Hello,

I sail toy boats on a weedy garden pond about 25 m across, and I want something odder than a kit. Please design a miniature radio-controlled airboat that looks as if somebody built it from things found around the house and in the toy box. I need just one. It is a hobby piece, so keep it cheap, and use shop-bought parts where they fit.

It has to travel in a carrying box with 350 × 310 × 210 mm free inside, ready to sail. Please keep it under 130 g, because I fetch stranded boats back with a light fishing line.

I would like at least 2 minutes flat out on a charge, or 4 minutes of gentle cruising. It must steer both ways. It doesn't have to reverse. I already own a 2.4 GHz toy transmitter that speaks the Bayang protocol, and the boat must work with it right across the pond. If it loses the signal, it must stop by itself.

The pond gets gusts, splashes and full summer sun. The boat must sit upright when stopped, must not dig its bow in at full throttle, and should still float with its own weight again in weed and water on top.

I want to switch it off and take the battery away for charging without tools. Motors and propellers wear out on these toys, so I must be able to change them at the kitchen table. I should also be able to correct its trim on the bank by hand, since no two of these things ever run level at first.

Only adults will handle it.

# The design

**What the pond asks for**

The box sets the outside: 350 mm long, 310 wide and 210 high. The mass limit is 130 g. The hard cases are a gust from the side on a boat with its motors up high, full throttle pushing the bow down, and one float shoved right under. I plan for 118 g.

**Four small propellers or one large one**

One 110 mm propeller sweeps the same area as four of 55 mm. It would need a rudder with a servo and linkage, all in the spray. Four 55 mm propellers on a 60 mm square, 5 mm apart at the tips, steer by running port and starboard at different speeds. Two at full power on one side give 2 × 0.18 N × 30 mm = 11 mN·m of yaw, with no steering joint. Each side has one propeller of each hand, so the torques cancel in a turn too.

This is the layout of a toy quadcopter stood on edge, which suits the found-parts look. Its motors and propellers are sold as spares.

**Staying upright**

The mass centre lies about 74 mm above the bottom of the floats, because the drive sits high. Suppose the floats stood in one row, with a single 86 mm disc aft. Its waterplane lifts the metacentre by at most π × 43⁴ / 4 / 118,000 = 23 mm above a centre of buoyancy under 30 mm up. The bow float adds about 4 mm. That stays below 60 mm, so the boat rolls over.

I therefore use one float at the bow and two discs at the stern, 96 mm to either side. With about 3,800 mm² of waterplane each, the discs lift the metacentre by 2 × 3,800 × 96² / 118,000 = 590 mm, far above the mass centre. Each disc holds 4/3 × π × 43 × 43 × 20 = 155 cm³, so even the whole boat resting on one disc does not push it under.

The floats are clear blown PET tree ornaments, bought with their caps. Cut foam would weigh less than their 36 g, but it wouldn't look found.

**Keeping the bow up**

The thrust line is 125 mm above the base. Full throttle moves 0.7 N × 110 mm / 225 mm = 0.34 N, or 35 g, onto the bow, which carries about 20 g at rest. The bow float holds roughly 120 cm³, so it has more than half in reserve.

**Two toothbrushes for a hull**

An arched toothbrush 205 mm long is the spine, and a second one lies across its head and carries the stern floats. Bought brushes would need their joints cut by hand: saddles for the float caps, a tenon, and grooves for the mast. For one boat no mould pays, so both are sintered in white PA12 with these features built in.

With the bow float pushed right under, 1.2 N × 189 mm = 227 N·mm bends the neck, which is 6 × 5.2 mm with a section modulus of about 16 mm³. That gives 14 MPa. Across the tuft holes beside the crossing it is 1.2 N × 215 mm on about 16 mm³, or 16 MPa. The material bears about 45 MPa. The blue thumb grip and end pad are printed in resin and glued on.

**A mast that bends by hand**

A rigid bracket would fix the thrust angle for good, and trim has to be set afloat. The mast is one length of 2 mm half-hard aluminium wire. It loops over the spine's neck, and its two legs lie in grooves between a ledge on the spine and the cross brush. Thrust gives 0.7 N × 63 mm / 2 = 22 N·mm a leg, or 28 MPa. Bending the legs to a new angle takes about 4 N at the frame. So full throttle leaves the angle alone and a hand can change it.

**Motors, battery and current**

Each motor is a 7 × 20 mm coreless type turning 48,000 rpm free at 3.7 V. That means 3.7 V / 5,027 rad/s = 0.74 mN·m per ampere. At 1.4 A about 0.95 mN·m reaches the propeller after friction, which it takes at an estimated 22,000 rpm for 0.18 N. The propeller presses straight onto the 1 mm shaft.

Four motors and the electronics draw 5.7 A. A 240 mAh cell then lasts 0.24 / 5.7 × 60 = 2.5 minutes. Starting all four takes 10.8 A for a moment at 3.7 V, but 10.8 × 4.2 / 3.7 = 12.3 A from a fresh cell. The cell gives 12 A and the plug bears 15 A, so the code, still to be written, must bring the motors up gradually. An 8 A fuse lies below both and above the 6.6 A that a fresh cell drives.

That fuse won't catch a blocked propeller: 3 × 1.4 A + 2.7 A = 6.9 A, and the motor gets hot enough to burn. So the board reads the cell's voltage, and each motor's current across a 20 mΩ resistor. A motor that draws over 1.8 A at full throttle and 3.7 V for half a second is switched off until the throttle is closed; the limit follows throttle and voltage in proportion. At 3.7 V a running motor takes 1.4 A. A stalled one takes 2.7 A cold, and 2.7 / 1.27 = 2.1 A with its winding 70 °C warmer.

**The frame that holds them**

Two shells meet behind the motors' middles, sintered in PA12 and dyed black. Each can is pushed in from the seam against a front lip, which takes the thrust. The front of the sleeve is sized to 6.9 mm for the 7.0 mm can. A ledge in the rear shell closes the motor in with 0.2 mm of play. Two pegs and seven 1.4 × 5 mm screws join the shells.

A hand holds this frame beside the propellers when the plug is worked, so the front shell has guards built in. A hoop stands 1.6 mm outside the tips of each propeller. Behind the blades, four bars and two rings leave gaps under 8 mm: a 14 mm fingertip sinks 1.2 mm into them and stays almost 3 mm from the blades. The two lower hoops are open underneath, where the cross brush passes when it is fitted; there a finger can reach the blade tips from behind too. The guards weigh 7.5 g. By estimate they take 0.05 N of the 0.72 N thrust, which leaves 10 mN·m to steer with.

**Board, leads and plug**

The control board lies across the back of the frame, nearly level, so that its gyro reads yaw. It sits in a slot, held by two beads of hot glue, and is varnished against spray. The motor leads run to it through the air from slots in the pods.

The cell hangs by its leads from a keyed two-pin plug, which is also the switch. The socket faces starboard, where two fingers reach the plug between the pods. A soft copper wire on the lower rail behind the frame is there to be bent round the cell on rough days.

**Putting it together and opening it again**

LEDs and motors go into the front shell, then the rear shell closes over them and a twist tie goes round both. The mast is wound round the frame and the cross brush laid on its legs. The propellers are pressed on with the frame standing on its four rubber feet, so the mast takes none of the push. Then the socket goes in and the board is soldered and glued. This unit drops onto the spine's tenon with epoxy and is lashed. The floats, with cap and stopper glued and tried under water, are tied on last with twist ties.

To change a motor, draw off its propeller and unsolder the sixteen motor and LED leads from the board, since they all pass through the rear shell. Then open the frame's tie and the mast's coil and hook, take out the screws and the rear shell, and push the can out through the lip with a short tube that clears the shaft. The guards keep fingers from behind the blades, so a propeller is drawn off with a loop of thread laid round its hub, behind both blades. New propellers are pushed on with a finger behind the pod's foot.

**Check against the brief**

- Box: met. 318 mm long, 278 mm wide over the floats, 185 mm high over the guards.
- Mass under 130 g: 118 g by summing the parts, guards included, which leaves 12 g for the larger ornaments; to be weighed with them.
- Running time: 2.5 minutes flat out by calculation, about 5 cruising by estimate; both to be tested.
- Steering, Bayang link and stop on lost signal: to be tested. Open quadcopter firmware must first be adapted to this board and to port-against-starboard steering, and that code is not written.
- Range of 25 m: to be tested.
- Upright at rest, and bow up at full throttle: met by calculation.
- Gusts, splashes and sun: to be tested. The board is varnished, but the motors are open and still need their shield.
- Own weight again on top: met if it is spread over the boat, with about 430 cm³ of floats against 236 g. Missed if it all lies over one float: that puts 138 g on the bow float's 120 cm³, or 167 g on a stern float's 155 cm³. Larger ornaments are needed, sized for these loads with the boat tilted, and for the weight that they add; the box leaves 32 mm in length and width.
- Battery off without tools: met, but it takes two hands. A pull on the plug would bend the mast, so the other hand holds the frame.
- Motors and propellers changeable: met. A propeller needs only a loop of thread; a motor needs a screwdriver, a soldering iron, a short tube and patience with sixteen joints.
- Trim by hand: the mast bends at about 4 N, but how far it can go before the blades touch is to be worked out.
- Low cost: not costed.

Weak spots that stay open: the motors are not sealed, and need a spray shield that still lets them cool. The lower blade tips pass only a few millimetres from the cross brush, so the mast should be bent with the cell unplugged and the blades turned by hand afterwards; how far it can bend before they touch is to be worked out. The guards are open ahead, and under the lower propellers, so while the cell is plugged in, hands stay behind the frame and hold it only by the upper pods. Either the guards are closed there too, or the owner, who has yet to be asked, agrees to the gaps. How far the guards give under a pressing hand is to be tested.

One more is open too. The code that cuts off a stalled motor is not written, and its current and delay are to be tested. Until it works, the throttle must be closed at once when a propeller is blocked.

The model below doesn't have the larger ornaments yet. They, the working cut-off, the motors' shield and an answer on the guards must be in before the boat is released.

design.py (build123d, millimetres) builds the pieces and their assembly, and ends with product, the parts list, where each made piece names the folder of its shop programs. Its other words: bodies: what moves as one, the first standing still; joins: how the copies of a body hold; joints: a tree, each at 0 in the pose drawn; flexible: thin and springy; cables: drawn only; order: each copy with the way it comes from, and how far; show: about six seconds of the product at work; in_place: wound, tied or threaded where it sits; yearly: how many are made in a year; spec: the ratings, loads, sizes and flows of such a product; drives: what moves each axis. Part 1 of 2:

FILE: design.py
"""Airboat from found parts: two toothbrushes, three tree ornaments and a toy quadcopter on a wire mast."""

import functools
import math

from build123d import *

# x runs aft, y to starboard, z up from the table.

# ---- Brushes. Rows: station, middle across, middle height, width, depth.
BRUSH_FULLNESS = 2.5  # 2 is an ellipse
SPINE_ROWS = [  # along x, tail to head
    (-211, 0, 60, 1.6, 1.4), (-210, 0, 60.2, 6, 5), (-207, 0, 60.9, 9.5, 7.8), (-200, 0, 62.4, 12, 9.8),
    (-184, 0, 65.5, 14, 11.2), (-162, 0, 68.9, 15, 11.4), (-136, 0, 71.6, 14, 10), (-110, 0, 72.8, 13, 8.4),
    (-85, 0, 73, 10, 7.5), (-60, 0, 71.8, 6.5, 6.6), (-42, 0, 68.9, 6, 5.2), (-32, 0, 66.5, 8.5, 5),
    (-20, 0, 63.6, 11, 5), (-10, 0, 61.2, 10, 5), (-7, 0, 60.5, 6.5, 4), (-6, 0, 60.3, 1.8, 1.4)]
CROSS_ROWS = [  # along y, angled head to tail
    (-88, 10, 47.6, 1.6, 1.4), (-87, 9.4, 48, 4.2, 3.6), (-83, 6.8, 50.2, 7.4, 5.6), (-74, 1.6, 54.2, 10, 7),
    (-62, -5, 57.2, 11, 7.4), (-48, -8.5, 58.8, 12, 8), (-25, -9, 62, 11, 7.4), (0, -10, 66, 10, 7),
    (25, -9, 62, 11, 7.4), (48, -8.5, 58.8, 12, 8), (66, -7.5, 58, 12, 8), (76, -7, 58, 9.5, 6.6),
    (80, -6.8, 58, 5.5, 4), (81, -6.8, 58, 1.6, 1.4)]
HEAD_SLOPE = 13.5
CROSSING = Plane((-10, 0, 63.2), x_dir=(math.cos(math.radians(HEAD_SLOPE)), 0, -math.sin(math.radians(HEAD_SLOPE))),
                 z_dir=(math.sin(math.radians(HEAD_SLOPE)), 0, math.cos(math.radians(HEAD_SLOPE))))
CROSSING_FLAT, FLAT_DEPTH = (16, 11), 3  # flats where the brushes cross
TENON, TENON_HIGH, TENON_AT, TENON_GAP = (5, 6), 3, -0.6, 0.15  # on the spine's flat, glued into the cross brush
MAST_SEAT_D = 2.1  # grooves over the spine's neck and under the cross brush locate the mast's foot
MAST_LEDGE, MAST_LEDGE_AT = (18, 4), (-9, 0, 61.1)  # across the spine's head: it carries the mast's legs, and the cross brush shuts them in
MAST_LEDGE_THICK, MAST_LEDGE_EDGE = 2.1, 0.6
TUFT_D, TUFT_DEPTH, TUFT_PITCH, TUFT_ROWS, TUFT_COLUMNS = 1.5, 2.6, 2.6, 5, 3  # empty tuft holes under the head
GRIP_FROM, GRIP_TO, GRIP_WIDTH, GRIP_PROUD = -153, -93, 11, 0.3
GRIP_FLOOR = 73.5
RIB_FIRST, RIB_PITCH, RIB_COUNT, RIB_R, RIB_CROWN, RIB_TOP = -128, 3.1, 11, 1.1, 9, 78
PAD_FROM = 2.6  # the blue pad covers the cross brush's head aft of this x
PAD_PEG_D, PAD_PEG_GAP, PAD_PEG_FROM, PAD_PEG_TO = 3, 0.15, (0, -71.3, 55.1), (5.2, -80.3, 51.5)
NUB_R, NUB_COUNT, NUB_FROM, NUB_TO = 0.6, 5, (3.4, -83.2, 51.1), (6.4, -86.1, 49.3)
GLUE_GAP = 0.05
PRINT_GAP, POWDER_GAP = 0.1, 0.25  # to each side, at resin and at sintered faces
LEAD_IN_CHAMFER = 0.3

# ---- Floats. Each stands on its own z axis, with the closed end of its cap at z = 0.
FLOAT_WALL = 0.5
CAP_SHEET, CAP_TAPER, CAP_END_R, CAP_HOLE_D = 0.4, 8, 10.7, 16.8
BEAD_PITCH, BEAD_DEPTH, BEAD_R, BEAD_FLANK = 3.8, 0.75, 1.3, 34.5  # the rolled thread as rings
SKIRT_BEAD, SKIRT_BEAD_HIGH = 3, 0.5
BOW_CAP_LENGTH, BOW_CAP_GROOVES = 25, 4
STERN_CAP_LENGTH, STERN_CAP_GROOVES = 14, 2
NECK_GAP = 0.15  # glue between the neck and the cap's beads, and round the stopper
NECK_R = CAP_END_R - BEAD_DEPTH - CAP_SHEET - NECK_GAP
NECK_BORE, NECK_SEAT, NECK_RUNOUT = 16.6, 4, 2
STOPPER_D, STOPPER_HEAD, STOPPER_WALL = 20, 1.6, 1
BULB_SHOULDER = [(25.6, 1.5), (23, 29, 13), (46, 28)]  # neck's end and its radius; r, z, radius; z and radius of the belly
BULB_TAPER, BULB_TIP_Z, BULB_TIP_R = 19.3, 107, 7.5  # tip
BOW_DROOP, BOW_CAP_X = 25, -181.5
DISC_D, DISC_THICK, DISC_Z, DISC_BLEND = 86, 40, 58, 2
DISC_MARK_D, DISC_MARK_HIGH = 11, 0.3
DISC_X, DISC_LEAN, DISC_DROOP = -8, 28, 18
DISC_Y = 96  # one disc to each side keeps the boat upright

THRUST_HEIGHT = 125
SHAFT_SPACING = 60
SHELL_WALL, FRAME_FULLNESS = 1, 2.4
WIDEST = 0.5  # the widest line of body and arms lies this far ahead of the seam
BODY_ROWS = [  # station, width, height of the canopy, depth of the belly
    (-28, 2, 1.6, 1), (-27, 6.5, 3, 1.8), (-22, 14, 5.4, 2.3), (-13, 23, 7.6, 2.5), (-3, 27, 8.6, 2.5),
    (8, 27, 8.6, 2.5), (16, 22, 7.4, 2.5), (23, 14.5, 5.4, 2.3), (27, 7, 3, 1.8), (28, 2, 1.6, 1)]
ARM_ROWS = [(9, 9, 6.2, 2), (18, 6.6, 6.6, 2), (27, 5.4, 6.2, 1.8), (33, 5.6, 5.4, 1.8), (38, 6.4, 3.8, 1.8)]
ARM_CHANNEL = (10, 31, 2.6, 4)  # from, to, width, depth
RING_OUTLINE, RING_HIGH, RING_EDGE = (8.6, 9.5, 5.1), 4.4, 0.6  # outline: reach outward, reach inward, half width
SEAM_EDGE = 0.3
CONE_ROWS = [(0, [reach - SEAM_EDGE for reach in RING_OUTLINE]), (-SEAM_EDGE, RING_OUTLINE), (-3.5, (7.5, 6.9, 4.9)), (-10.8, (4.4, 4.4, 4.3))]
CONE_END = CONE_ROWS[-1][0]
TIP_AT, TIP_D, TIP_FRONT, TIP_REAR, TIP_GAP = 9, 3.2, 3.8, 2.4, 0.2  # the two tips stand apart at the seam
# Each motor is pushed into its sleeve from the seam, up to the lip that takes its thrust; the rear shell's ledge shuts it in.
POD_SLEEVE_D, POD_LIP, POD_LIP_HOLE_D, POD_EDGE = 8.6, 0.8, 5.6, 0.3  # the wall is thick enough to print
POD_WINDOW_WIDTH, POD_WINDOW_FROM, POD_WINDOW_TO, POD_WINDOW_COUNT = 2.8, 5, 10.6, 4
SEAT_SHORT, SEAT_ANGLE = 0.15, 118  # the can's rounded rim rests on the cone that the drill leaves in the lip
MOTOR_BORE = 6.9  # only the sleeve's front grips the can, and stays tight on a hot motor: about 60 N push it in or out
MOTOR_GUIDE_D, MOTOR_GUIDE_TO, CONE_BORE, MOTOR_END_PLAY = 7.1, 7, 7.3, 0.2  # slip fits behind the grip
PEG_D, PEG_LENGTH, PEG_X, PEG_HOLE_D, PEG_SLOT = 2, 1.8, 24.5, 2.3, 2.9  # two pegs locate the shells, in a hole and a slot
WINDOW_WIDTH, WINDOW_FROM, WINDOW_TO, WINDOW_R = 3.6, -1.5, -7, 0.6
LEAD_SLOT, LEAD_SLOT_AT, LEAD_SLOT_FROM, LEAD_ROOM_D, LEAD_ROOM_END = 2.8, -2.2, -2.2, 5.6, -10
LED_AT, LED_BASE, LED_HOLE_D = 5.9, 1.6, 3.1
LED_D, LED_HIGH, LED_FLANGE_D, LED_FLANGE, LED_LEG, LED_LEG_LENGTH, LED_PITCH = 3, 5.2, 3.8, 1, 0.5, 4, 2.5  # standard 3 mm LED
LED_GROOVE, LED_LEG_ROOM, LED_WAY = (4.4, 1.4, 9.3), (6.4, 3.6, 3), 2.8  # reach from the motor's axis, width, depth
BOARD_GROOVE = 3
CAGE_X, CAGE_Y, CAGE_DEPTH, CAGE_STRAP, CAGE_THICK, RAIL_D = 15, 10.5, 7, 3.2, 2, 3
RAIL_Z, CAGE_POST, CAGE_CORNERS = -5.3, 3.4, (1.2, 0.8)
ARM_SCREW_AT, ARM_BOSS_HIGH = 22, 4.6  # a screw in each arm, at this x and y, keeps its pod shut
SCREW_PLACES = [(20, 0), (-20, 0), (9, -6), *[(a * ARM_SCREW_AT, b * ARM_SCREW_AT) for a in (1, -1) for b in (1, -1)]]  # a driver passes board and cage to each
BOSS_HEIGHTS = (5.6, 5.3, 7.3, *4 * [ARM_BOSS_HIGH])
SCREW_D, SCREW_LENGTH, SCREW_POINT, SCREW_HEAD_D, SCREW_HEAD, SCREW_RECESS = 1.4, 5, 1.1, 2.7, 1.1, (1.4, 0.35, 0.6)  # tapping screw 1.4 x 5
SCREW_PILOT, PILOT_DEPTH, SCREW_CLEAR, SCREW_SEAT, SCREW_SINK_D, BOSS_D = 1.1, 4.4, 1.8, -1.1, 3.3, 3.4
FOOT_D, FOOT_TOP_D, FOOT_HIGH = 6, 5, 1.5

# ---- Motors, with the front face of the can at z = 0
MOTOR_D, MOTOR_LENGTH, MOTOR_FRONT = 7, 20, 11.6
MOTOR_BACK = MOTOR_LENGTH - MOTOR_FRONT  # behind the seam
SEAT_DEPTH = MOTOR_FRONT - SEAT_SHORT
CAN_WALL, SLEEVE_D, SLEEVE_BORE, SLEEVE_LENGTH, NOSE_HIGH = 0.35, 2.5, 2, 14.5, 0.5
BUSH_LENGTH, SHAFT_D, SHAFT_OUT, SHAFT_PLAY = 1.8, 1, 5, 0.04
MAGNET_D, MAGNET_FROM = 4.7, -2.5
COIL_D, COIL_BORE, COIL_FROM, COIL_TO = 5.9, 5.1, -1.2, -16
HUB_THICK, COMMUTATOR_D, COMMUTATOR_TO = 1, 1.7, -18.4
END_CAP_THICK, END_CAP_RIM, END_CAP_WALL, BRUSH_WIRE, BRUSH_WIDTH = 1.2, 3, 0.6, 0.25, 0.6
CAN_EDGE, SHAFT_CHAMFER = 0.4, 0.1

# ---- Propellers, with the hub's rear face at z = 0
PROP_SEAT = 1.2  # ahead of the can, and clear of the sleeve's lip
PROP_HUB_D, PROP_HUB_LENGTH, BLADE_PLANE = 3.6, 6.5, 3.3
PROP_BORE, PROP_MOUTH = 0.97, (1.6, 1.2)  # the usual bore for a 1 mm motor shaft, and its lead-in: it grips over 2.5 mm
PROP_BORE_DEPTH = SHAFT_OUT - PROP_SEAT  # the shaft bottoms before the hub can rub on the sleeve
PROP_NOSE_R = 1.6
BLADE_CAMBER = 0.05
BLADE_ROWS = [  # radius, chord, blade angle (a pitch of about 27 mm), thickness
    (1, 2.6, 34, 1.2), (4.5, 4.4, 32, 0.9), (8.5, 6.8, 25, 0.7), (13, 7.7, 18.5, 0.6), (17.5, 7.3, 14, 0.5), (22, 6, 11, 0.4), (25.5, 4.2, 9.5, 0.35), (27.5, 1.8, 9, 0.3)]
# Name, side (1 is port), level (1 is upper), hand seen from ahead (1 turns anticlockwise), blades off upright
ROTORS = [("upper port", 1, 1, 1, 0), ("lower port", 1, -1, -1, 15), ("lower starboard", -1, -1, 1, 15), ("upper starboard", -1, 1, -1, 43)]

# ---- Propeller guards, in a pod's axes and in one piece with the front shell
GUARD_R, GUARD_WALL, GUARD_FROM, GUARD_TO = 29.6, 1, 10.2, 17.6  # each hoop clears the blade tips by 1.6 and joins its neighbours
GUARD_RINGS, GUARD_BAR, GUARD_BAR_DEPTH, GUARD_ROOT = (12.5, 21), 2, 1.8, 3.8  # behind the blades: gaps under 8 keep a finger off them
GUARD_OPENINGS = [(150, -52), (32, -47)]  # width, and top from the thrust line: the cross brush passes here when it is fitted

# ---- Control board: x aft from its front edge, y to starboard
BOARD_LENGTH, BOARD_THICK, BOARD_TILT, BOARD_FRONT = 26, 0.8, 11, (1.3, 0, 2.8)
BOARD_WIDTH, BOARD_CORNER, BOARD_NOTCH = 26, 4, (3.4, 3.6)
WIRE_ROW = 11.5  # solder holes along both edges
MOTOR_HOLES = {-1: (9.4, 11.4), 1: (13.6, 15.6)}  # by level: plus, switched minus
LED_HOLES = {-1: (5.8, 7.3), 1: (17.7, 19.2)}
SUPPLY_HOLES = {"plus": (4.6, 7.6), "minus": (4.6, 5)}
AERIAL_HOLE = (24.3, -4.6)
MOTOR_DRILL, LED_DRILL, SUPPLY_DRILL, AERIAL_DRILL = 0.7, 0.5, 1.1, 0.5
GLUE_BEAD, GLUE_BEAD_AT, GLUE_BEAD_FROM = (9, 4.2), 0.4, 0.2  # length and thickness; its middle along the board's edge; aft of the seam

# ---- Cell: x from its taped end to its far end
CELL_LENGTH, CELL_WIDTH, CELL_THICK, CELL_TAPE, CELL_EDGE = 31, 17, 6, 7, 1.2
CELL_TAPE_END = (16, 4.5)
CELL_FOLD, CELL_CRIMP_D, CELL_CRIMP_PITCH, CELL_CRIMP_COUNT, CELL_CRIMP_FROM = 0.4, 0.6, 1.2, 9, -6  # the foil's side seams, and the ribs of its sealed end
CELL_AT, CELL_TURN = (20.8, 36, 76.6), (88, 56, -36)  # it hangs under its plug
LEAD_D, LEAD_IN, LEAD_BEND = 1.6, 2, 4.8  # 22 AWG in silicone
CELL_LEAD_OUT, CELL_LEAD_SAG = 7.5, (5.6, -3, -15)  # straight out of the plug, then down past the pod's foot
CELL_TABS = {"plus": (5.6, -0.9), "minus": (5.6, 0.9)}  # where the leads leave the tape

# ---- Plug and socket, of the BT2.0 pattern: z into the socket from its mouth, y across the pins
POLES = {"plus": -1, "minus": 1}  # the y of each pole's pin, in plug and socket alike
SOCKET_SIZE, SOCKET_EDGE = (4.2, 6.4, 7), 0.4
SOCKET_AT = (21.2, -6.8)  # its mouth looks to starboard, where two fingers reach the plug between the pods
PLUG_NOSE, PLUG_IN, PLUG_KEY, PLUG_GRIP = (2.6, 4.8), 4.5, 0.6, 0.03  # two bevels beside the minus pin key it
PLUG_NECK, PLUG_BODY, PLUG_RIB_D, PLUG_RIB_PITCH = 1.6, 7, 0.8, 1.8
PIN_D, PIN_LENGTH = 1, 3.5
CRADLE_WALL, CRADLE_FLOOR, CRADLE_DEPTH, CRADLE_GAP = 1, 1, 5, 0.15  # the socket's seat on the rear shell

# ---- Wires: corners (x, y, z, bend radius)
MAST_D = 2  # thrust bends each leg with 28 MPa; about 4 N at the frame sets the thrust angle
WIRE_CHAMFER = 0.2  # the cut ends of mast and loop are chamfered but drawn square
MAST_LEG = [  # from the bight over the spine's neck to the side of the frame's body; y is to either side
    (-24.5, 7.3, 67.6, 3.6), (-14.6, 6.8, 61.6, 6), (-3.7, 6.9, 61.5, 5), (-2.2, 8.2, 81.5, 30),
    (-3.2, 10.8, 93.4, 10), (3.6, 20.5, 105.4, 5), (-6.1, 24.4, 121.3, 15)]
MAST_PORT_END = [(-8.8, -21.8, 134.9, 20), (-6.1, -14.9, 150.1, 4), (2.7, -13.3, 149.8, 4), (2.8, -19.7, 143.7, 0)]  # hooked over the arm
MAST_STARBOARD_END = [  # two turns round the upper starboard pod
    (-5.3, 23.2, 132.8, 5), (4.4, 29, 143.5, 5), (4.8, 40.4, 156, 6), (5.4, 31.2, 165.4, 6), (6.2, 20.9, 154.4, 5.6),
    (6.8, 28.8, 146.5, 5.6), (7.3, 39.1, 155.4, 5.6), (8.3, 30.5, 164.2, 5.6), (8.6, 21.9, 153.9, 5.6), (9.3, 26.9, 149.3, 0)]
COPPER_D = 1.3
COPPER_LOOP = [(11, -3.8, 117.6, 12), (20.5, -2.5, 114.9, 14), (29, 0, 107.9, 1.7), (17.4, 1.5, 111.6, 1.7), (20.4, 3, 103.9, 2), (13, 3.8, 106.6, 8), (8.6, 4, 112.4, 3)]
COPPER_EYE_Y, COPPER_EYE_PITCH = 4, 1.6  # each end is curled once round the cage's lower rail
TIE_D, TIE_PLAY, TWIST_PITCH = 1.6, 0.02, 8
BOW_TIE_TAIL = [(-189.2, -13.2, 53, 8), (-187, -10.2, 58.4, 0)]
PORT_TIE_TAIL = [(-25, -49, 34, 4), (-32, -48, 42, 6), (-27, -48, 53.5, 10), (-29.4, -48, 61.2, 10), (-32.2, -48, 66.2, 0)]
FRAME_TIE_TAIL = [(-11.8, 0, 122.5, 0)]
CROSS_TIE_AT, CROSS_TIE_ANGLE, NECK_TIE_X = (-10, -2.2, 64), 38, -20.5


def sin(degrees):
    return math.sin(math.radians(degrees))


def cos(degrees):
    return math.cos(math.radians(degrees))


def tan(degrees):
    return math.tan(math.radians(degrees))


# ---- Places
UP, DOWN = (Align.CENTER, Align.CENTER, Align.MIN), (Align.CENTER, Align.CENTER, Align.MAX)
DRIVE = Plane((0, 0, THRUST_HEIGHT), x_dir=(0, -1, 0), z_dir=(-1, 0, 0)).location
BOW = Plane((BOW_CAP_X, 0, BULB_TIP_R + BULB_TIP_Z * sin(BOW_DROOP)), x_dir=(0, -1, 0), z_dir=(-cos(BOW_DROOP), 0, -sin(BOW_DROOP))).location
DISC_UPRIGHT = cos(DISC_LEAN) * cos(DISC_DROOP)
DISC_HEIGHT = math.hypot(DISC_THICK * DISC_UPRIGHT, DISC_D * math.sqrt(1 - DISC_UPRIGHT**2)) / 2  # it rests on the table
STERN = {side: Pos(DISC_X, -side * DISC_Y, DISC_HEIGHT) * Rot(side * DISC_DROOP, 0, 0) * Rot(0, DISC_LEAN, 0) * Rot(side * 90, 0, 0) * Pos(0, 0, -DISC_Z)
         for side in (1, -1)}
PODS = [Pos(side * SHAFT_SPACING / 2, level * SHAFT_SPACING / 2) * Rot(0, 0, math.degrees(math.atan2(level, side))) for _, side, level, _, _ in ROTORS]
MOTORS = [DRIVE * pod * Pos(0, 0, MOTOR_FRONT) for pod in PODS]
PROPS = [DRIVE * Pos(pod.position) * Pos(0, 0, MOTOR_FRONT + PROP_SEAT) * Rot(0, 0, 90 + rotor[4]) for pod, rotor in zip(PODS, ROTORS)]
BOARD = Pos(0, 0, THRUST_HEIGHT) * Pos(BOARD_FRONT) * Rot(0, -BOARD_TILT, 0)
SOCKET = Plane((CAGE_DEPTH + SOCKET_SIZE[1] / 2, SOCKET_AT[0], THRUST_HEIGHT + SOCKET_AT[1]), x_dir=(0, 0, -1), z_dir=(0, -1, 0)).location
CELL = Pos(CELL_AT) * Rot(*CELL_TURN) * Pos(-CELL_LENGTH / 2, 0, 0)


def at(place, *point):
    """A point of a placed piece, in the boat's axes."""
    return (place * Pos(*point)).position


# ---- Shapes that several pieces share
def evenly(rows, count):
    """Rows at even steps, on curves that pass through the given rows and never overshoot them."""
    steps = [math.dist(a, b) for a, b in zip(rows, rows[1:])]
    rates = [[(v - u) / h for u, v in zip(a, b)] for a, b, h in zip(rows, rows[1:], steps)]
    slopes = [rates[0], *([2 * p * q / (p + q) if p * q > 0 else 0 for p, q in zip(a, b)] for a, b in zip(rates, rates[1:])), rates[-1]]
    out = []
    for i in range(count):
        s, k = i * sum(steps) / (count - 1), 0
        while k < len(steps) - 1 and s > steps[k]:
            s, k = s - steps[k], k + 1
        t, h = s / steps[k], steps[k]
        out.append([(1 + 2 * t) * (1 - t) ** 2 * a + t * (1 - t) ** 2 * h * p + t * t * (3 - 2 * t) * b + t * t * (t - 1) * h * q
                    for a, b, p, q in zip(rows[k], rows[k + 1], slopes[k], slopes[k + 1])])
    return out


def oval(plane, half_width, above, below, fullness=2, count=16):
    """A smooth section that reaches above and below the plane's x axis by different amounts."""
    points = []
    for k in range(count):
        c, s = cos(360 * k / count - 90), sin(360 * k / count - 90)
        r = (abs(c) ** fullness + abs(s) ** fullness) ** (-1 / fullness)
        points.append(plane.from_local_coords((half_width * r * c, (above if s > 0 else below) * r * s)))
    return Face(Wire([Edge.make_spline(points, periodic=True, parameters=list(range(count + 1)))]))


def bends(corners):
    """For each corner (x, y, z, radius) of a run of wire: where its bend starts, its middle, where it ends, its angle and radius."""
    points, out = [Vector(c[:3]) for c in corners], []
    for before, here, after, corner in zip(points, points[1:], points[2:], corners[1:]):
        inward, outward = (here - before).normalized(), (after - here).normalized()
        angle, radius = inward.get_angle(outward), corner[3]
        reach = radius * tan(angle / 2)
        middle = here + (outward - inward).normalized() * radius * (1 / cos(angle / 2) - 1)
        out.append((here - inward * reach, middle, here + outward * reach, angle, radius))
    return out


def run(corners):
    """Straights and arcs through the corners."""
    edges, last = [], Vector(corners[0][:3])
    for start, middle, end, _, _ in bends(corners):
        if (start - last).length > 1e-4:
            edges.append(Edge.make_line(last, start))
        edges.append(Edge.make_three_point_arc(start, middle, end))
        last = end
    if (Vector(corners[-1][:3]) - last).length > 1e-4:
        edges.append(Edge.make_line(last, corners[-1][:3]))
    return Wire(edges)


def bent_wire(corners, diameter):
    path = run(corners)
    with BuildPart() as wire:
        with BuildSketch(Plane(path @ 0, z_dir=path % 0)):
            Circle(diameter / 2)
        sweep(path=path)
    return wire.part


def wall_of(line, thickness, side):
    """The section of a wall that lies on one side of a line."""
    other = line.offset_2d(thickness, side=side, closed=False)
    ends = sorted((other @ 0, other @ 1), key=lambda p: (p - line @ 0).length)
    return Face(Wire([*line.edges(), *other.edges(), Edge.make_line(line @ 0, ends[0]), Edge.make_line(line @ 1, ends[1])]))


@functools.cache
def spine_skin(lift=0):
    sections = [oval(Plane((x, y, z + lift), x_dir=(0, 1, 0), z_dir=(1, 0, 0)), w / 2, d / 2, d / 2, BRUSH_FULLNESS) for x, y, z, w, d in evenly(SPINE_ROWS, 56)]
    with BuildPart() as skin:
        loft(sections)
    return skin.part


@functools.cache
def cross_skin():
    sections = [oval(Plane((x, y, z), x_dir=(-1, 0, 0), z_dir=(0, 1, 0)), w / 2, d / 2, d / 2, BRUSH_FULLNESS) for y, x, z, w, d in evenly(CROSS_ROWS, 48)]
    with BuildPart() as skin:
        loft(sections)
    return skin.part


def cap_saddle(place, length):
    """The room that a cap takes in the brush above it."""
    start = -STOPPER_HEAD - PRINT_GAP
    end = length + 1
    with BuildPart() as saddle:
        with Locations(place * Pos(0, 0, start)):
            Cone(CAP_END_R + start * tan(CAP_TAPER), CAP_END_R + end * tan(CAP_TAPER), end - start, align=UP)
    return saddle.part


def grip_room(gap):
    with BuildPart() as room:
        with BuildSketch(Plane.XY.offset(GRIP_FLOOR)):
            with Locations(((GRIP_FROM + GRIP_TO) / 2, 0)):
                Ellipse((GRIP_TO - GRIP_FROM) / 2 + gap, GRIP_WIDTH / 2 + gap)
        extrude(amount=RIB_TOP + 1 - GRIP_FLOOR)
    return room.part


def pad_peg(gap):
    along = Vector(PAD_PEG_TO) - Vector(PAD_PEG_FROM)
    with BuildPart() as peg:
        with BuildSketch(Plane(PAD_PEG_FROM, z_dir=along)):
            Circle(PAD_PEG_D / 2 + gap)
        extrude(amount=along.length + 2 * gap)
    return peg.part


def tenon(gap):
    """The tenon at the crossing, or with a gap its mortise."""
    with BuildPart() as block:
        with BuildSketch(CROSSING.offset(-TENON_HIGH / 2)):
            with Locations((TENON_AT, 0)):
                Rectangle(*(size + 2 * gap for size in TENON))
        extrude(amount=1.5 * TENON_HIGH + gap)
        chamfer(block.faces().sort_by(Axis(CROSSING.origin, CROSSING.z_dir))[-1].edges(), 2 * LEAD_IN_CHAMFER)
    return block.part


def mast_seat():
    foot = MAST_LEG[:4]
    return bent_wire([(x, -y, z, r) for x, y, z, r in foot[::-1]] + foot, MAST_SEAT_D)


def mast_ledge():
    with BuildPart() as ledge:
        with BuildSketch(Plane(MAST_LEDGE_AT)):
            SlotOverall(*MAST_LEDGE, rotation=90)
        extrude(amount=-MAST_LEDGE_THICK)
        fillet(ledge.edges().group_by(Axis.Z)[0], MAST_LEDGE_EDGE)
    return ledge.part


def make_spine_brush():
    skin, recess, saddle = spine_skin(), grip_room(POWDER_GAP), cap_saddle(BOW, BOW_CAP_LENGTH)
    seat, key, ledge = mast_seat(), tenon(0), mast_ledge()
    with BuildPart() as brush:
        add(skin)
        add(ledge)
        add([recess, saddle, seat], mode=Mode.SUBTRACT)
        with BuildSketch(CROSSING):
            Rectangle(CROSSING_FLAT[0], 2 * CROSSING_FLAT[1])
        extrude(amount=FLAT_DEPTH, mode=Mode.SUBTRACT)
        add(key)
        with BuildSketch(CROSSING.offset(-TUFT_DEPTH)):
            with Locations((-TUFT_PITCH * TUFT_ROWS / 2, 0)):
                with GridLocations(TUFT_PITCH, TUFT_PITCH, TUFT_ROWS, TUFT_COLUMNS):
                    Circle(TUFT_D / 2)
        extrude(amount=-2 * TUFT_DEPTH, mode=Mode.SUBTRACT)
    return brush.part


def make_thumb_grip():
    skin, outline = spine_skin(GRIP_PROUD), grip_room(0)
    with BuildPart() as grip:
        add(skin)
        with Locations(*[Location((RIB_FIRST + k * RIB_PITCH, 0, RIB_TOP - RIB_R - RIB_CROWN), (0, 90, 0)) for k in range(RIB_COUNT)]):
            Torus(RIB_CROWN, RIB_R)
        add(outline, mode=Mode.INTERSECT)
    return grip.part


def make_cross_brush():
    skin, peg, saddles = cross_skin(), pad_peg(0), [cap_saddle(place, STERN_CAP_LENGTH) for place in STERN.values()]
    seat, mortise = mast_seat(), tenon(TENON_GAP)
    with BuildPart() as brush:
        add(skin)
        split(bisect_by=Plane.YZ.offset(PAD_FROM), keep=Keep.BOTTOM)
        add(peg)
        add(saddles, mode=Mode.SUBTRACT)
        with BuildSketch(CROSSING):
            Rectangle(*CROSSING_FLAT)
        extrude(amount=-FLAT_DEPTH, mode=Mode.SUBTRACT)
        add([seat, mortise], mode=Mode.SUBTRACT)
    return brush.part


def make_head_pad():
    skin, peg_hole = cross_skin(), pad_peg(PAD_PEG_GAP)
    with BuildPart() as pad:
        add(skin)
        split(bisect_by=Plane.YZ.offset(PAD_FROM), keep=Keep.TOP)
        with Locations(*[Edge.make_line(NUB_FROM, NUB_TO) @ (k / (NUB_COUNT - 1)) for k in range(NUB_COUNT)]):
            Sphere(NUB_R)
        add(peg_hole, mode=Mode.SUBTRACT)
    return pad.part


def neck_r(z):
    return NECK_R + z * tan(CAP_TAPER)


def groove_z(number):
    return number * BEAD_PITCH


def cap_inside(length, grooves, beaded=False):
    """The inside of a cap (r, z), from the hole in its end to its skirt."""
    over = BEAD_R * (1 / cos(BEAD_FLANK) - 1)  # a bead's corner lies this far beyond its crest
    crest = lambda z: CAP_END_R - CAP_SHEET + z * tan(CAP_TAPER)
    corners = [(CAP_HOLE_D / 2, CAP_SHEET, 0, 0), (crest(CAP_SHEET), CAP_SHEET, 0, 1)]
    for k in range(1, grooves + 1):
        z = groove_z(k)
        if k == 1:
            corners.append((crest(z - 0.4 * BEAD_PITCH), z - 0.4 * BEAD_PITCH, 0, BEAD_R))
        corners.append((crest(z) - BEAD_DEPTH - over, z, 0, BEAD_R))
        z += BEAD_PITCH / 2
        corners.append((crest(z) + over * (k < grooves), z, 0, BEAD_R))
    if beaded:
        z = length - SKIRT_BEAD / 2
        corners += [(crest(length - SKIRT_BEAD), length - SKIRT_BEAD, 0, BEAD_R), (crest(z) + SKIRT_BEAD_HIGH, z, 0, BEAD_R)]
    return run([*corners, (crest(length), length, 0, 0)])


def cap(inside):
    section = wall_of(inside, CAP_SHEET, Side.RIGHT)
    with BuildPart() as shell:
        revolve(Plane.XZ * section, Axis.Z)
    return shell.part


def make_bow_cap():
    return cap(cap_inside(BOW_CAP_LENGTH, BOW_CAP_GROOVES, beaded=True))


def make_stern_cap():
    return cap(cap_inside(STERN_CAP_LENGTH, STERN_CAP_GROOVES))


def neck_mouth():
    """The thick mouth of a neck, which takes the stopper."""
    with BuildPart() as mouth:
        with BuildSketch(Plane.XZ):
            top, end = CAP_SHEET, CAP_SHEET + NECK_SEAT
            in_wall = lambda z: (neck_r(z) - FLOAT_WALL / 2, z)
            Polygon((NECK_BORE / 2, top), in_wall(top), in_wall(end + NECK_RUNOUT), (NECK_BORE / 2, end), align=None)
        revolve(axis=Axis.Z)
    return mouth.part


def bulb_section():
    """Half the section of the bow float's wall."""
    (neck_end, neck_blend), (shoulder_r, shoulder_z, shoulder_blend), (belly_z, belly_blend) = BULB_SHOULDER
    flank = lambda z: BULB_TIP_R / cos(BULB_TAPER) + (BULB_TIP_Z - z) * tan(BULB_TAPER)
    tip = BULB_TIP_Z + BULB_TIP_R
    line = run([(neck_r(CAP_SHEET), CAP_SHEET, 0, 0), (neck_r(neck_end), neck_end, 0, neck_blend), (shoulder_r, shoulder_z, 0, shoulder_blend),
                (flank(belly_z), belly_z, 0, belly_blend), (flank(tip), tip, 0, BULB_TIP_R), (0, tip, 0, 0)])
    return wall_of(line, FLOAT_WALL, Side.LEFT)


def make_bow_float():
    section, mouth = bulb_section(), neck_mouth()
    with BuildPart() as bulb:
        revolve(Plane.XZ * section, Axis.Z)
        add(mouth)
        split(bisect_by=Plane.XY.offset(CAP_SHEET + GLUE_GAP), keep=Keep.TOP)
    return bulb.part


def disc_body(inset):
    """The stern float as a solid, or the room inside it."""
    with BuildPart() as body:
        with BuildSketch(Plane.XY.offset(DISC_Z)):
            Ellipse(DISC_D / 2 - inset, DISC_THICK / 2 - inset)
            split(bisect_by=Plane.YZ)
        revolve(axis=Axis((0, 0, DISC_Z), (0, 1, 0)))
        start, end = (0 if inset else CAP_SHEET + GLUE_GAP), DISC_Z - DISC_D / 4
        with Locations((0, 0, start)):
            Cone(neck_r(start) - inset, neck_r(end) - inset, end - start, align=UP)
        fillet(body.edges(Select.NEW), DISC_BLEND + inset)
    return body.part


def make_stern_float():
    outside, room, mouth = disc_body(0), disc_body(FLOAT_WALL), neck_mouth()
    with BuildPart() as disc:
        add(outside)
        with Locations((0, 0, DISC_Z + DISC_D / 2 + DISC_MARK_HIGH)):
            Cylinder(DISC_MARK_D / 2, DISC_MARK_D / 2, align=DOWN)  # the round mark on its base
        add(room, mode=Mode.SUBTRACT)
        add(mouth)
        split(bisect_by=Plane.XY.offset(CAP_SHEET + GLUE_GAP), keep=Keep.TOP)
    return disc.part


def make_stopper():
    with BuildPart() as stopper:
        Cylinder(STOPPER_D / 2, STOPPER_HEAD, align=DOWN)
        fillet(stopper.edges().group_by(Axis.Z)[0], STOPPER_HEAD / 2)
        with BuildSketch():
            Circle(NECK_BORE / 2 - NECK_GAP)
            Circle(NECK_BORE / 2 - NECK_GAP - STOPPER_WALL, mode=Mode.SUBTRACT)
        extrude(amount=CAP_SHEET + NECK_SEAT)
        chamfer(stopper.edges().group_by(Axis.Z)[-1].sort_by(SortBy.RADIUS)[-1], LEAD_IN_CHAMFER)
    return stopper.part


def frame_loft(rows, count, wall=0):
    sections = [oval(Plane((x, 0, WIDEST), x_dir=(0, 1, 0), z_dir=(1, 0, 0)), w / 2 - wall, front - WIDEST - wall, rear + WIDEST, FRAME_FULLNESS)
                for x, w, front, rear in evenly(rows, count)]
    with BuildPart() as body:
        loft(sections)
    return body.part


@functools.cache
def frame_skin():
    body, arm = frame_loft(BODY_ROWS, 20), frame_loft(ARM_ROWS, 8)
    with BuildPart() as skin:
        add(body)
        with PolarLocations(0, 4, 45):
            add(arm)
    return skin.part


def pod_outline(z, reach):
    outward, inward, half_width = reach
    return oval(Plane((0, 0, z), x_dir=(0, -1, 0), z_dir=(0, 0, 1)), half_width, outward, inward)


def motor_ring():
    """The front half of a pod: the ring with its tip, and the motor's sleeve."""
    rows = [(0, SEAM_EDGE), (SEAM_EDGE, 0), (RING_HIGH - 1.5 * RING_EDGE, 0), (RING_HIGH, RING_EDGE)]
    sections = [pod_outline(z, [reach - inset for reach in RING_OUTLINE]) for z, inset in rows]
    with BuildPart() as ring:
        loft(sections, ruled=True)
        with Locations((TIP_AT, 0, TIP_GAP)):
            Cylinder(TIP_D / 2, TIP_FRONT - TIP_GAP, align=UP)
        with Locations((0, 0, RING_HIGH)):
            Cylinder(POD_SLEEVE_D / 2, MOTOR_FRONT + POD_LIP - RING_HIGH, align=UP)
        fillet(ring.edges().group_by(Axis.Z)[-1], POD_EDGE)
    return ring.part


def ring_room():
    """What is hollow in a ring and its sleeve: the motor's seat, the windows and the LED's pocket."""
    bore, guide = MOTOR_BORE / 2, MOTOR_GUIDE_D / 2
    with BuildPart() as room:
        Cylinder(bore, SEAT_DEPTH, align=UP)
        with Locations((0, 0, SEAT_DEPTH)):
            Cone(bore, 0, bore / tan(SEAT_ANGLE / 2), align=UP)
        Cylinder(guide, MOTOR_GUIDE_TO, align=UP)
        Cone(guide + LEAD_IN_CHAMFER, guide, LEAD_IN_CHAMFER, align=UP)
        Cylinder(POD_LIP_HOLE_D / 2, MOTOR_FRONT + POD_LIP, align=UP)
        for k in range(POD_WINDOW_COUNT):
            with BuildSketch(Plane.XZ.rotated((0, 0, 360 * (k + 0.5) / POD_WINDOW_COUNT))):
                with Locations((0, (POD_WINDOW_FROM + POD_WINDOW_TO) / 2)):
                    RectangleRounded(POD_WINDOW_WIDTH, POD_WINDOW_TO - POD_WINDOW_FROM, WINDOW_R)
            extrude(amount=POD_SLEEVE_D / 2 + POD_EDGE)
        with Locations((LED_AT, 0)):
            Cylinder(LED_HOLE_D / 2, 2 * RING_HIGH, align=UP)
            Cylinder(LED_FLANGE_D / 2 + POWDER_GAP, LED_BASE + LED_FLANGE, align=UP)
            Box(LED_AT, LED_WAY, LED_BASE + LED_FLANGE, align=(Align.MAX, Align.CENTER, Align.MIN))
    return room.part


def motor_cone():
    sections = [pod_outline(z, reach) for z, reach in CONE_ROWS]
    with BuildPart() as cone:
        loft(sections, ruled=True)
        with Locations((TIP_AT, 0, -TIP_GAP)):
            Cylinder(TIP_D / 2, TIP_REAR - TIP_GAP, align=DOWN)
    return cone.part


def cone_room():
    """What is hollow in a cone: the motor's room down to its ledge, the side windows and the ways for the leads."""
    bore = CONE_BORE / 2
    with BuildPart() as room:
        Cylinder(bore, MOTOR_BACK + MOTOR_END_PLAY, align=DOWN)
        Cone(bore, bore + LEAD_IN_CHAMFER, LEAD_IN_CHAMFER, align=DOWN)
        Cylinder(LEAD_ROOM_D / 2, -LEAD_ROOM_END, align=DOWN)
        with BuildSketch(Plane.XZ):
            with Locations((0, (WINDOW_FROM + WINDOW_TO) / 2)):
                RectangleRounded(WINDOW_WIDTH, WINDOW_FROM - WINDOW_TO, WINDOW_R)
        extrude(amount=MOTOR_D, both=True)
        with Locations((LEAD_SLOT_AT, 0, LEAD_SLOT_FROM)):
            Box(RING_OUTLINE[1], LEAD_SLOT, -CONE_END, align=(Align.MAX, Align.CENTER, Align.MAX))
        Box(*LED_GROOVE, align=(Align.MIN, Align.CENTER, Align.MAX))
        Box(*LED_LEG_ROOM, align=(Align.MIN, Align.CENTER, Align.MAX))
    return room.part


def socket_cradle():
    """A trough on the cage's starboard hoop, open aft, in the socket's axes: its end walls take the plug's push and pull."""
    thick, wide, long = (size + 2 * CRADLE_GAP for size in SOCKET_SIZE)
    from_floor = (Align.CENTER, Align.MIN, Align.CENTER)
    with BuildPart() as cradle:
        with Locations((0, -SOCKET_SIZE[1] / 2 - CRADLE_FLOOR, SOCKET_SIZE[2] / 2)):
            Box(thick + 2 * CRADLE_WALL, CRADLE_FLOOR + CRADLE_DEPTH, long + 2 * CRADLE_WALL, align=from_floor)
        fillet(cradle.edges().filter_by(Axis.Y), SOCKET_EDGE)
        with Locations((0, -SOCKET_SIZE[1] / 2, SOCKET_SIZE[2] / 2)):
            Box(thick, wide, long, align=from_floor, mode=Mode.SUBTRACT)
            Box(PLUG_NOSE[0] + 2 * POWDER_GAP, wide, 2 * long, align=from_floor, mode=Mode.SUBTRACT)
    return cradle.part


def propeller_guard():
    """A hoop round a propeller, with bars and rings behind the blades; the bars grow from the motor's sleeve."""
    rings = [tube(2 * r + GUARD_WALL, 2 * r - GUARD_WALL, GUARD_FROM + GUARD_BAR_DEPTH, GUARD_FROM) for r in GUARD_RINGS]
    hoop = tube(2 * GUARD_R + GUARD_WALL, 2 * GUARD_R - GUARD_WALL, GUARD_TO, GUARD_FROM)
    with BuildPart() as guard:
        add([hoop, *rings])
        with BuildSketch(Plane.XY.offset(GUARD_FROM)):
            with PolarLocations((GUARD_ROOT + GUARD_R) / 2, 4):
                Rectangle(GUARD_R - GUARD_ROOT, GUARD_BAR)
        extrude(amount=GUARD_BAR_DEPTH)
    return guard.part


def make_front_shell():
    skin, ring, room, canopy_room = frame_skin(), motor_ring(), ring_room(), frame_loft(BODY_ROWS[2:-2], 12, SHELL_WALL)
    guard = propeller_guard()
    channel_from, channel_to, channel_width, channel_depth = ARM_CHANNEL
    with BuildPart() as shell:
        add(skin)
        split(bisect_by=Plane.XY, keep=Keep.TOP)
        with Locations(*PODS):
            add(ring)
            add(room, mode=Mode.SUBTRACT)
        add(canopy_room, mode=Mode.SUBTRACT)
        with PolarLocations((channel_from + channel_to) / 2, 4, 45):
            Box(channel_to - channel_from, channel_width, channel_depth, align=UP, mode=Mode.SUBTRACT)
        for place, height in zip(SCREW_PLACES, BOSS_HEIGHTS):
            with Locations(place):
                Cylinder(BOSS_D / 2, height, align=UP)
                Cylinder(SCREW_PILOT / 2, PILOT_DEPTH, align=UP, mode=Mode.SUBTRACT)
        with Locations((PEG_X, 0), (-PEG_X, 0)):
            Cylinder(PEG_D / 2, PEG_LENGTH, align=DOWN)
        chamfer(shell.edges().group_by(Axis.Z)[0], LEAD_IN_CHAMFER)
        with Locations(*PODS):
            add(guard)
        for width, top in GUARD_OPENINGS:
            with Locations((0, top, 0)):
                Box(width, SHAFT_SPACING, 2 * GUARD_TO, align=(Align.CENTER, Align.MAX, Align.CENTER), mode=Mode.SUBTRACT)
    return shell.part


def make_rear_shell():
    skin, cone, room, cradle = frame_skin(), motor_cone(), cone_room(), socket_cradle()
    with BuildPart() as shell:
        add(skin)
        split(bisect_by=Plane.XY, keep=Keep.BOTTOM)
        with Locations(*PODS):
            add(cone)
            add(room, mode=Mode.SUBTRACT)
        with Locations(DRIVE.inverse() * BOARD * Pos(BOARD_GROOVE / 2, 0, BOARD_THICK / 2)):
            Box(BOARD_GROOVE, 2 * CAGE_X, BOARD_THICK + 2 * POWDER_GAP, mode=Mode.SUBTRACT)
        with BuildSketch(Plane.YZ.offset(CAGE_X), Plane.YZ.offset(-CAGE_X)):
            RectangleRounded(2 * CAGE_Y + CAGE_POST, 2 * CAGE_DEPTH, CAGE_CORNERS[0])
            RectangleRounded(2 * CAGE_Y - CAGE_POST, 2 * (CAGE_DEPTH - CAGE_THICK), CAGE_CORNERS[1], mode=Mode.SUBTRACT)
            Rectangle(4 * CAGE_Y, CAGE_DEPTH, align=(Align.CENTER, Align.MAX), mode=Mode.INTERSECT)
        extrude(amount=CAGE_STRAP / 2, both=True)
        with Locations(*[Location((0, y, RAIL_Z), (0, 90, 0)) for y in (CAGE_Y, -CAGE_Y)]):
            Cylinder(RAIL_D / 2, 2 * CAGE_X)
        with Locations(DRIVE.inverse() * SOCKET):
            add(cradle)
        with Locations(*[(x, y, SCREW_SEAT) for x, y in SCREW_PLACES]):
            Cylinder(SCREW_CLEAR / 2, -SCREW_SEAT, align=UP, mode=Mode.SUBTRACT)
            Cylinder(SCREW_SINK_D / 2, 2 * SCREW_HEAD, align=DOWN, mode=Mode.SUBTRACT)
        with BuildSketch():
            with Locations((PEG_X, 0)):
                Circle(PEG_HOLE_D / 2)
            with Locations((-PEG_X, 0)):
                SlotOverall(PEG_SLOT, PEG_HOLE_D)
        extrude(amount=-2 * PEG_LENGTH, mode=Mode.SUBTRACT)
    return shell.part


def make_shell_screw():
    with BuildPart() as screw:
        Cylinder(SCREW_HEAD_D / 2, SCREW_HEAD, align=UP)
        fillet(screw.edges().group_by(Axis.Z)[-1], SCREW_HEAD / 2)
        Cylinder(SCREW_D / 2, SCREW_LENGTH - SCREW_POINT, align=DOWN)
        with Locations((0, 0, -SCREW_LENGTH)):
            Cone(SCREW_D / 10, SCREW_D / 2, SCREW_POINT, align=UP)
        with Locations(Pos(0, 0, SCREW_HEAD), Pos(0, 0, SCREW_HEAD) * Rot(0, 0, 90)):
            Box(*SCREW_RECESS, align=DOWN, mode=Mode.SUBTRACT)
    return screw.part


def make_pod_foot():
    with BuildPart() as foot:
        Cone(FOOT_TOP_D / 2, FOOT_D / 2, FOOT_HIGH, align=DOWN)
    return foot.part


def make_led():
    with BuildPart() as led:
        Cylinder(LED_D / 2, LED_HIGH, align=UP)
        fillet(led.edges().group_by(Axis.Z)[-1], LED_D / 2 - PRINT_GAP)
        Cylinder(LED_FLANGE_D / 2, LED_FLANGE, align=UP)
        with GridLocations(0, LED_PITCH, 1, 2):
            Box(LED_LEG, LED_LEG, LED_LEG_LENGTH, align=DOWN)
    return led.part


# ---- Coreless motor, bought as one unit
def tube(outside, bore, top, bottom):
    with BuildPart() as ring:
        with BuildSketch(Plane.XY.offset(bottom)):
            Circle(outside / 2)
            Circle(bore / 2, mode=Mode.SUBTRACT)
        extrude(amount=top - bottom)
    return ring.part


def make_motor_can():
    sleeve = tube(SLEEVE_D, SLEEVE_BORE, NOSE_HIGH, -SLEEVE_LENGTH)
    with BuildPart() as can:
        Cylinder(MOTOR_D / 2, MOTOR_LENGTH, align=DOWN)
        fillet(can.edges().group_by(Axis.Z)[-1], CAN_EDGE)
        with Locations((0, 0, -2 * CAN_WALL)):
            Cylinder(MOTOR_D / 2 - CAN_WALL, MOTOR_LENGTH, align=DOWN, mode=Mode.SUBTRACT)
        Hole(SLEEVE_BORE / 2)
        add(sleeve)
    return can.part


def make_motor_magnet():
    return tube(MAGNET_D, SLEEVE_D, MAGNET_FROM, -SLEEVE_LENGTH)


def make_motor_bush():
    return tube(SLEEVE_BORE, SHAFT_D + SHAFT_PLAY, BUSH_LENGTH, 0)


def make_motor_end_cap():
    back, bore = -MOTOR_LENGTH, MOTOR_D - 2 * CAN_WALL
    rim = tube(bore, bore - 2 * END_CAP_WALL, back + END_CAP_RIM, back)
    with BuildPart() as end_cap:
        add(rim)
        with Locations((0, 0, back)):
            Cylinder(bore / 2, END_CAP_THICK, align=UP)
        brush_at = COMMUTATOR_D / 2 + BRUSH_WIRE / 2 + SHAFT_PLAY / 2
        with Locations(*[(0, y, back + END_CAP_RIM - BRUSH_WIDTH) for y in (brush_at, -brush_at)]):
            Box(bore - 2 * END_CAP_WALL, BRUSH_WIRE, BRUSH_WIDTH)  # the two brushes
    return end_cap.part


def make_motor_shaft():
    with BuildPart() as shaft:
        with Locations((0, 0, SHAFT_OUT)):
            Cylinder(SHAFT_D / 2, SHAFT_OUT + MOTOR_LENGTH - END_CAP_THICK - SHAFT_PLAY, align=DOWN)
        chamfer(shaft.edges().filter_by(GeomType.CIRCLE), SHAFT_CHAMFER)
    return shaft.part


def make_motor_coil():
    parts = [tube(COIL_D, COIL_BORE, COIL_FROM, COIL_TO), tube(COIL_BORE, SHAFT_D, COIL_TO + HUB_THICK, COIL_TO),
             tube(COMMUTATOR_D, SHAFT_D, COIL_TO, COMMUTATOR_TO), tube(SLEEVE_BORE, SHAFT_D, -SLEEVE_LENGTH - SHAFT_PLAY, COIL_TO + HUB_THICK)]
    with BuildPart() as coil:
        add(parts)  # winding, hub, commutator and thrust collar
    return coil.part


# ---- Propellers: bought mouldings. Those marked A go on the motors with red and blue leads, B on black and white; the letters are left off
def blade_section(radius, chord, angle, thickness, hand):
    plane = Plane((radius, 0, BLADE_PLANE), x_dir=(0, cos(angle), hand * sin(angle)), z_dir=(1, 0, 0))
    half, rise = (chord - thickness) / 2, chord * BLADE_CAMBER
    with BuildSketch(plane) as section:
        SlotArc(Edge.make_three_point_arc((-half, -rise / 2), (0, rise / 2), (half, -rise / 2)), thickness)
    return section.sketch.face()


def propeller(hand):
    sections = [blade_section(*row, hand) for row in BLADE_ROWS]
    with BuildPart() as blade:
        loft(sections)
    with BuildPart() as prop:
        Cylinder(PROP_HUB_D / 2, PROP_HUB_LENGTH, align=UP)
        fillet(prop.edges().group_by(Axis.Z)[-1], PROP_NOSE_R)
        with PolarLocations(0, 2):
            add(blade.part)
        Cylinder(PROP_BORE / 2, PROP_BORE_DEPTH, align=UP, mode=Mode.SUBTRACT)
        Cone(PROP_MOUTH[0] / 2, PROP_BORE / 2, PROP_MOUTH[1], align=UP, mode=Mode.SUBTRACT)
    return prop.part


def make_propeller_ccw():
    return propeller(1)


def make_propeller_cw():
    return propeller(-1)


# ---- Electrics
def board_outline():
    half, (notch_depth, notch_width) = BOARD_WIDTH / 2, BOARD_NOTCH
    side = [(notch_depth, notch_width / 2), (0, notch_width / 2), (0, half), (BOARD_LENGTH - BOARD_CORNER, half), (BOARD_LENGTH, half - BOARD_CORNER)]
    return side + [(x, -y) for x, y in reversed(side)]


def make_control_board():
    with BuildPart() as board:
        with BuildSketch():
            Polygon(*board_outline()[::-1], align=None)
            for holes, drill in ((MOTOR_HOLES, MOTOR_DRILL), (LED_HOLES, LED_DRILL)):
                with Locations(*[(x, y) for pair in holes.values() for x in pair for y in (WIRE_ROW, -WIRE_ROW)]):
                    Circle(drill / 2, mode=Mode.SUBTRACT)
            with Locations(*SUPPLY_HOLES.values()):
                Circle(SUPPLY_DRILL / 2, mode=Mode.SUBTRACT)
            with Locations(AERIAL_HOLE):
                Circle(AERIAL_DRILL / 2, mode=Mode.SUBTRACT)
        extrude(amount=BOARD_THICK)
    return board.part


def glue_bead(side, shells, board):
    """Hot glue in the corner between the board's edge and the frame."""
    length, width = GLUE_BEAD
    with BuildPart() as drop:
        with BuildSketch():
            Ellipse(length / 2, width / 2)
            split(bisect_by=Plane.XZ)
        revolve(axis=Axis.X)
    with BuildPart() as bead:
        add(BOARD * Pos(GLUE_BEAD_AT, -side * BOARD_WIDTH / 2, BOARD_THICK / 2) * drop.part)
        split(bisect_by=Plane.YZ.offset(GLUE_BEAD_FROM), keep=Keep.TOP)
        add([shells, board], mode=Mode.SUBTRACT)
    return bead.solids().sort_by(SortBy.VOLUME)[-1]


def make_cell_pouch():
    with BuildPart() as pouch:
        with Locations((CELL_TAPE, 0)):
            Box(CELL_LENGTH - CELL_TAPE, CELL_WIDTH, CELL_THICK, align=(Align.MIN, Align.CENTER, Align.CENTER))
        fillet(pouch.edges().filter_by(Axis.X) + pouch.edges().group_by(Axis.X)[-1], CELL_EDGE)
        with Locations(*[(CELL_LENGTH / 2, side * CELL_WIDTH / 2) for side in (1, -1)]):
            Box(CELL_LENGTH, CELL_FOLD, CELL_FOLD, mode=Mode.SUBTRACT)
    return pouch.part


def make_cell_tape():
    with BuildPart() as tape:
        with BuildSketch(Plane.YZ):
            RectangleRounded(*CELL_TAPE_END, CELL_EDGE)
        with BuildSketch(Plane.YZ.offset(CELL_TAPE)):
            RectangleRounded(CELL_WIDTH, CELL_THICK, CELL_EDGE)
        loft()
        with BuildSketch(Plane.YZ):
            with Locations(*CELL_TABS.values()):
                Circle(LEAD_D / 2)
        extrude(amount=LEAD_IN, mode=Mode.SUBTRACT)
        with Locations(*[(0, CELL_CRIMP_FROM + k * CELL_CRIMP_PITCH) for k in range(CELL_CRIMP_COUNT)]):
            Cylinder(CELL_CRIMP_D / 2, CELL_THICK, mode=Mode.SUBTRACT)
    return tape.part

def cell_lead(pole):
    """From the pole's contact in the plug down to the cell, which hangs by it."""
    pin, tab, plug_end = POLES[pole], CELL_TABS[pole], -PLUG_NECK - PLUG_BODY
    top, out = at(SOCKET, 0, pin, plug_end + LEAD_IN), at(SOCKET, 0, pin, plug_end - CELL_LEAD_OUT)
    end, before = at(CELL, LEAD_IN, *tab), at(CELL, -LEAD_BEND, *tab)
    below = out + Vector(CELL_LEAD_SAG)
    return bent_wire([(*top, 0), (*out, LEAD_BEND), (*below, LEAD_BEND), (*before, LEAD_BEND), (*end, 0)], LEAD_D)


def plug_section(grip):
    """The keyed nose of the plug, or the hollow in the socket that grips it."""
    with BuildSketch() as section:
        Rectangle(PLUG_NOSE[0] - grip, PLUG_NOSE[1])
        chamfer(section.vertices().group_by(Axis.Y)[-1], PLUG_KEY)
    return section.sketch


def make_cell_plug():
    nose, pins = plug_section(0), [(0, y) for y in POLES.values()]
    with BuildPart() as plug:
        with BuildSketch(Plane.XY.offset(-PLUG_NECK)):
            add(nose)
        extrude(amount=PLUG_NECK + PLUG_IN)
        chamfer(plug.edges().group_by(Axis.Z)[-1], LEAD_IN_CHAMFER)
        with BuildSketch(Plane.XY.offset(-PLUG_NECK)):
            RectangleRounded(*SOCKET_SIZE[:2], SOCKET_EDGE)
        extrude(amount=-PLUG_BODY)
        with BuildSketch(Plane.XZ):
            with Locations((0, -PLUG_NECK - PLUG_BODY / 2)):
                with GridLocations(SOCKET_SIZE[0], PLUG_RIB_PITCH, 2, 3):
                    Circle(PLUG_RIB_D / 2)
        extrude(amount=SOCKET_SIZE[1], both=True, mode=Mode.SUBTRACT)
        with Locations(*[(*pin, PLUG_IN) for pin in pins]):
            Cylinder(PIN_D / 2, PLUG_IN, align=DOWN, mode=Mode.SUBTRACT)
        with Locations(*[(*pin, -PLUG_NECK - PLUG_BODY) for pin in pins]):
            Cylinder(LEAD_D / 2, LEAD_IN, align=UP, mode=Mode.SUBTRACT)
    return plug.part


def make_cell_socket():
    hollow = plug_section(PLUG_GRIP)
    with BuildPart() as socket:
        Box(*SOCKET_SIZE, align=UP)
        fillet(socket.edges().filter_by(Axis.Z), SOCKET_EDGE)
        extrude(hollow, amount=PLUG_IN, mode=Mode.SUBTRACT)
        with Locations(*[(0, y, PLUG_IN) for y in POLES.values()]):
            Cylinder(PIN_D / 2, PIN_LENGTH, align=DOWN)
    return socket.part


# ---- Wires
def mast_corners():
    port = [(x, -y, z, r) for x, y, z, r in MAST_LEG] + MAST_PORT_END
    return port[::-1] + MAST_LEG + MAST_STARBOARD_END


def make_mast():
    return bent_wire(mast_corners(), MAST_D)


def copper_corners():
    x, z, r = -RAIL_Z, THRUST_HEIGHT - CAGE_Y, (RAIL_D + COPPER_D) / 2
    square = [(-0.2, 1), (1, 1), (1, -1), (-1, -1), (-1, 1)]
    eye = lambda side: [(x + a * r, side * (COPPER_EYE_Y + COPPER_EYE_PITCH * (4 - k) / 4), z - side * b * r, r - 0.05) for k, (a, b) in enumerate(square)]
    return [*eye(-1), *COPPER_LOOP, *eye(1)[::-1]]


def make_copper_loop():
    return bent_wire(copper_corners(), COPPER_D)


def tie(plane, around, twist_angle, twist_length, tail=(), reach=40, sides=24):
    """A coated wire pulled tight round some pieces in a plane, with its ends twisted together and one of them left standing."""
    r, rim = TIE_D / 2, []
    for share in (-0.75, -0.4, 0, 0.4, 0.75):
        window = Face.make_rect(reach, reach, plane.offset(share * r))
        edges = [e for piece in around for e in Compound(piece.intersect(window) or []).edges()]
        rim += [(plane.to_local_coords(e @ (k / 48)), r * math.sqrt(1 - share**2) + TIE_PLAY) for e in edges for k in range(49)]
    angles = [twist_angle + 360 * k / sides for k in range(sides)]
    taut = [max(p.X * cos(a) + p.Y * sin(a) + more for p, more in rim) for a in angles]
    step = 360 / sides
    corners = [plane.from_local_coords(((h * sin(a + step) - g * sin(a)) / sin(step), (g * cos(a) - h * cos(a + step)) / sin(step)))
               for a, h, g in zip(angles, taut, taut[1:] + taut[:1])]
    spans = [(b - a).length for a, b in zip(corners[-1:] + corners, corners + corners[:1])]
    knot = (corners[0] + corners[-1]) / 2
    loop = bent_wire([(*knot, 0), *[(*c, min(a, b) / 2 / tan(step / 2)) for c, a, b in zip(corners, spans, spans[1:])], (*knot, 0)], TIE_D)
    out = plane.x_dir * cos(twist_angle) + plane.y_dir * sin(twist_angle)
    root = Plane(knot - out * 0.1, x_dir=(corners[0] - knot).normalized(), z_dir=out)
    with BuildSketch(root) as strands:
        with Locations((0.8 * r, 0), (-0.8 * r, 0)):
            Circle(0.94 * r)
    twist = Solid.extrude_linear_with_rotation(strands.sketch.face(), root.origin, out * twist_length, 360 * twist_length / TWIST_PITCH)
    loose_end = [bent_wire([(*(knot + out * (twist_length - 1)), 0), (*(knot + out * (twist_length + 1.6)), 1.2), *tail], 0.9 * TIE_D)] if tail else []
    with BuildPart() as wire:
        add([loop, twist, *loose_end])
    return wire.part


def groove_plane(place, number, lift):
    """The plane of a cap's groove, with its origin moved toward the brush and its y axis upward."""
    axis = at(place, 0, 0, 1) - at(place, 0, 0, 0)
    across = Vector(0, 0, 1).cross(axis).normalized()
    return Plane(at(place, 0, 0, groove_z(number)) + axis.cross(across) * lift, x_dir=across, z_dir=axis)


def make_bow_tie(spine, bow_cap):
    return tie(groove_plane(BOW, 3, 5), [spine, bow_cap], 0, 1.8, BOW_TIE_TAIL)


def make_port_tie(cross, stern_cap):
    return tie(groove_plane(STERN[1], 2, 4), [cross, stern_cap], 225, 3, PORT_TIE_TAIL)


def make_starboard_tie(cross, stern_cap):
    return tie(groove_plane(STERN[-1], 2, 4), [cross, stern_cap], -45, 6)


def make_neck_tie(spine, mast):
    return tie(Plane((NECK_TIE_X, 0, CROSS_TIE_AT[2]), x_dir=(0, 1, 0), z_dir=(1, 0, 0)), [spine, mast], -90, 5)


def make_cross_tie(spine, cross, mast):
    plane = Plane(CROSS_TIE_AT, x_dir=(cos(CROSS_TIE_ANGLE), sin(CROSS_TIE_ANGLE), 0), z_dir=(sin(CROSS_TIE_ANGLE), -cos(CROSS_TIE_ANGLE), 0))
    return tie(plane, [spine, cross, mast], 90, 2.4, reach=24)


def make_frame_tie(body):
    return tie(Plane((0, 0, THRUST_HEIGHT), x_dir=(1, 0, 0), z_dir=(0, -1, 0)), [body], 200, 3.6, FRAME_TIE_TAIL)


if __name__ == "__main__":
    spine, cross, mast = make_spine_brush(), make_cross_brush(), make_mast()
    bow_cap, stern_cap, stopper, disc = make_bow_cap(), make_stern_cap(), make_stopper(), make_stern_float()
    front, rear, board = make_front_shell(), make_rear_shell(), make_control_board()
    can, magnet, bush, end_cap = make_motor_can(), make_motor_magnet(), make_motor_bush(), make_motor_end_cap()
    shaft, coil, ccw, cw = make_motor_shaft(), make_motor_coil(), make_propeller_ccw(), make_propeller_cw()
    screw, foot, led = make_shell_screw(), make_pod_foot(), make_led()
    HERE = Location()
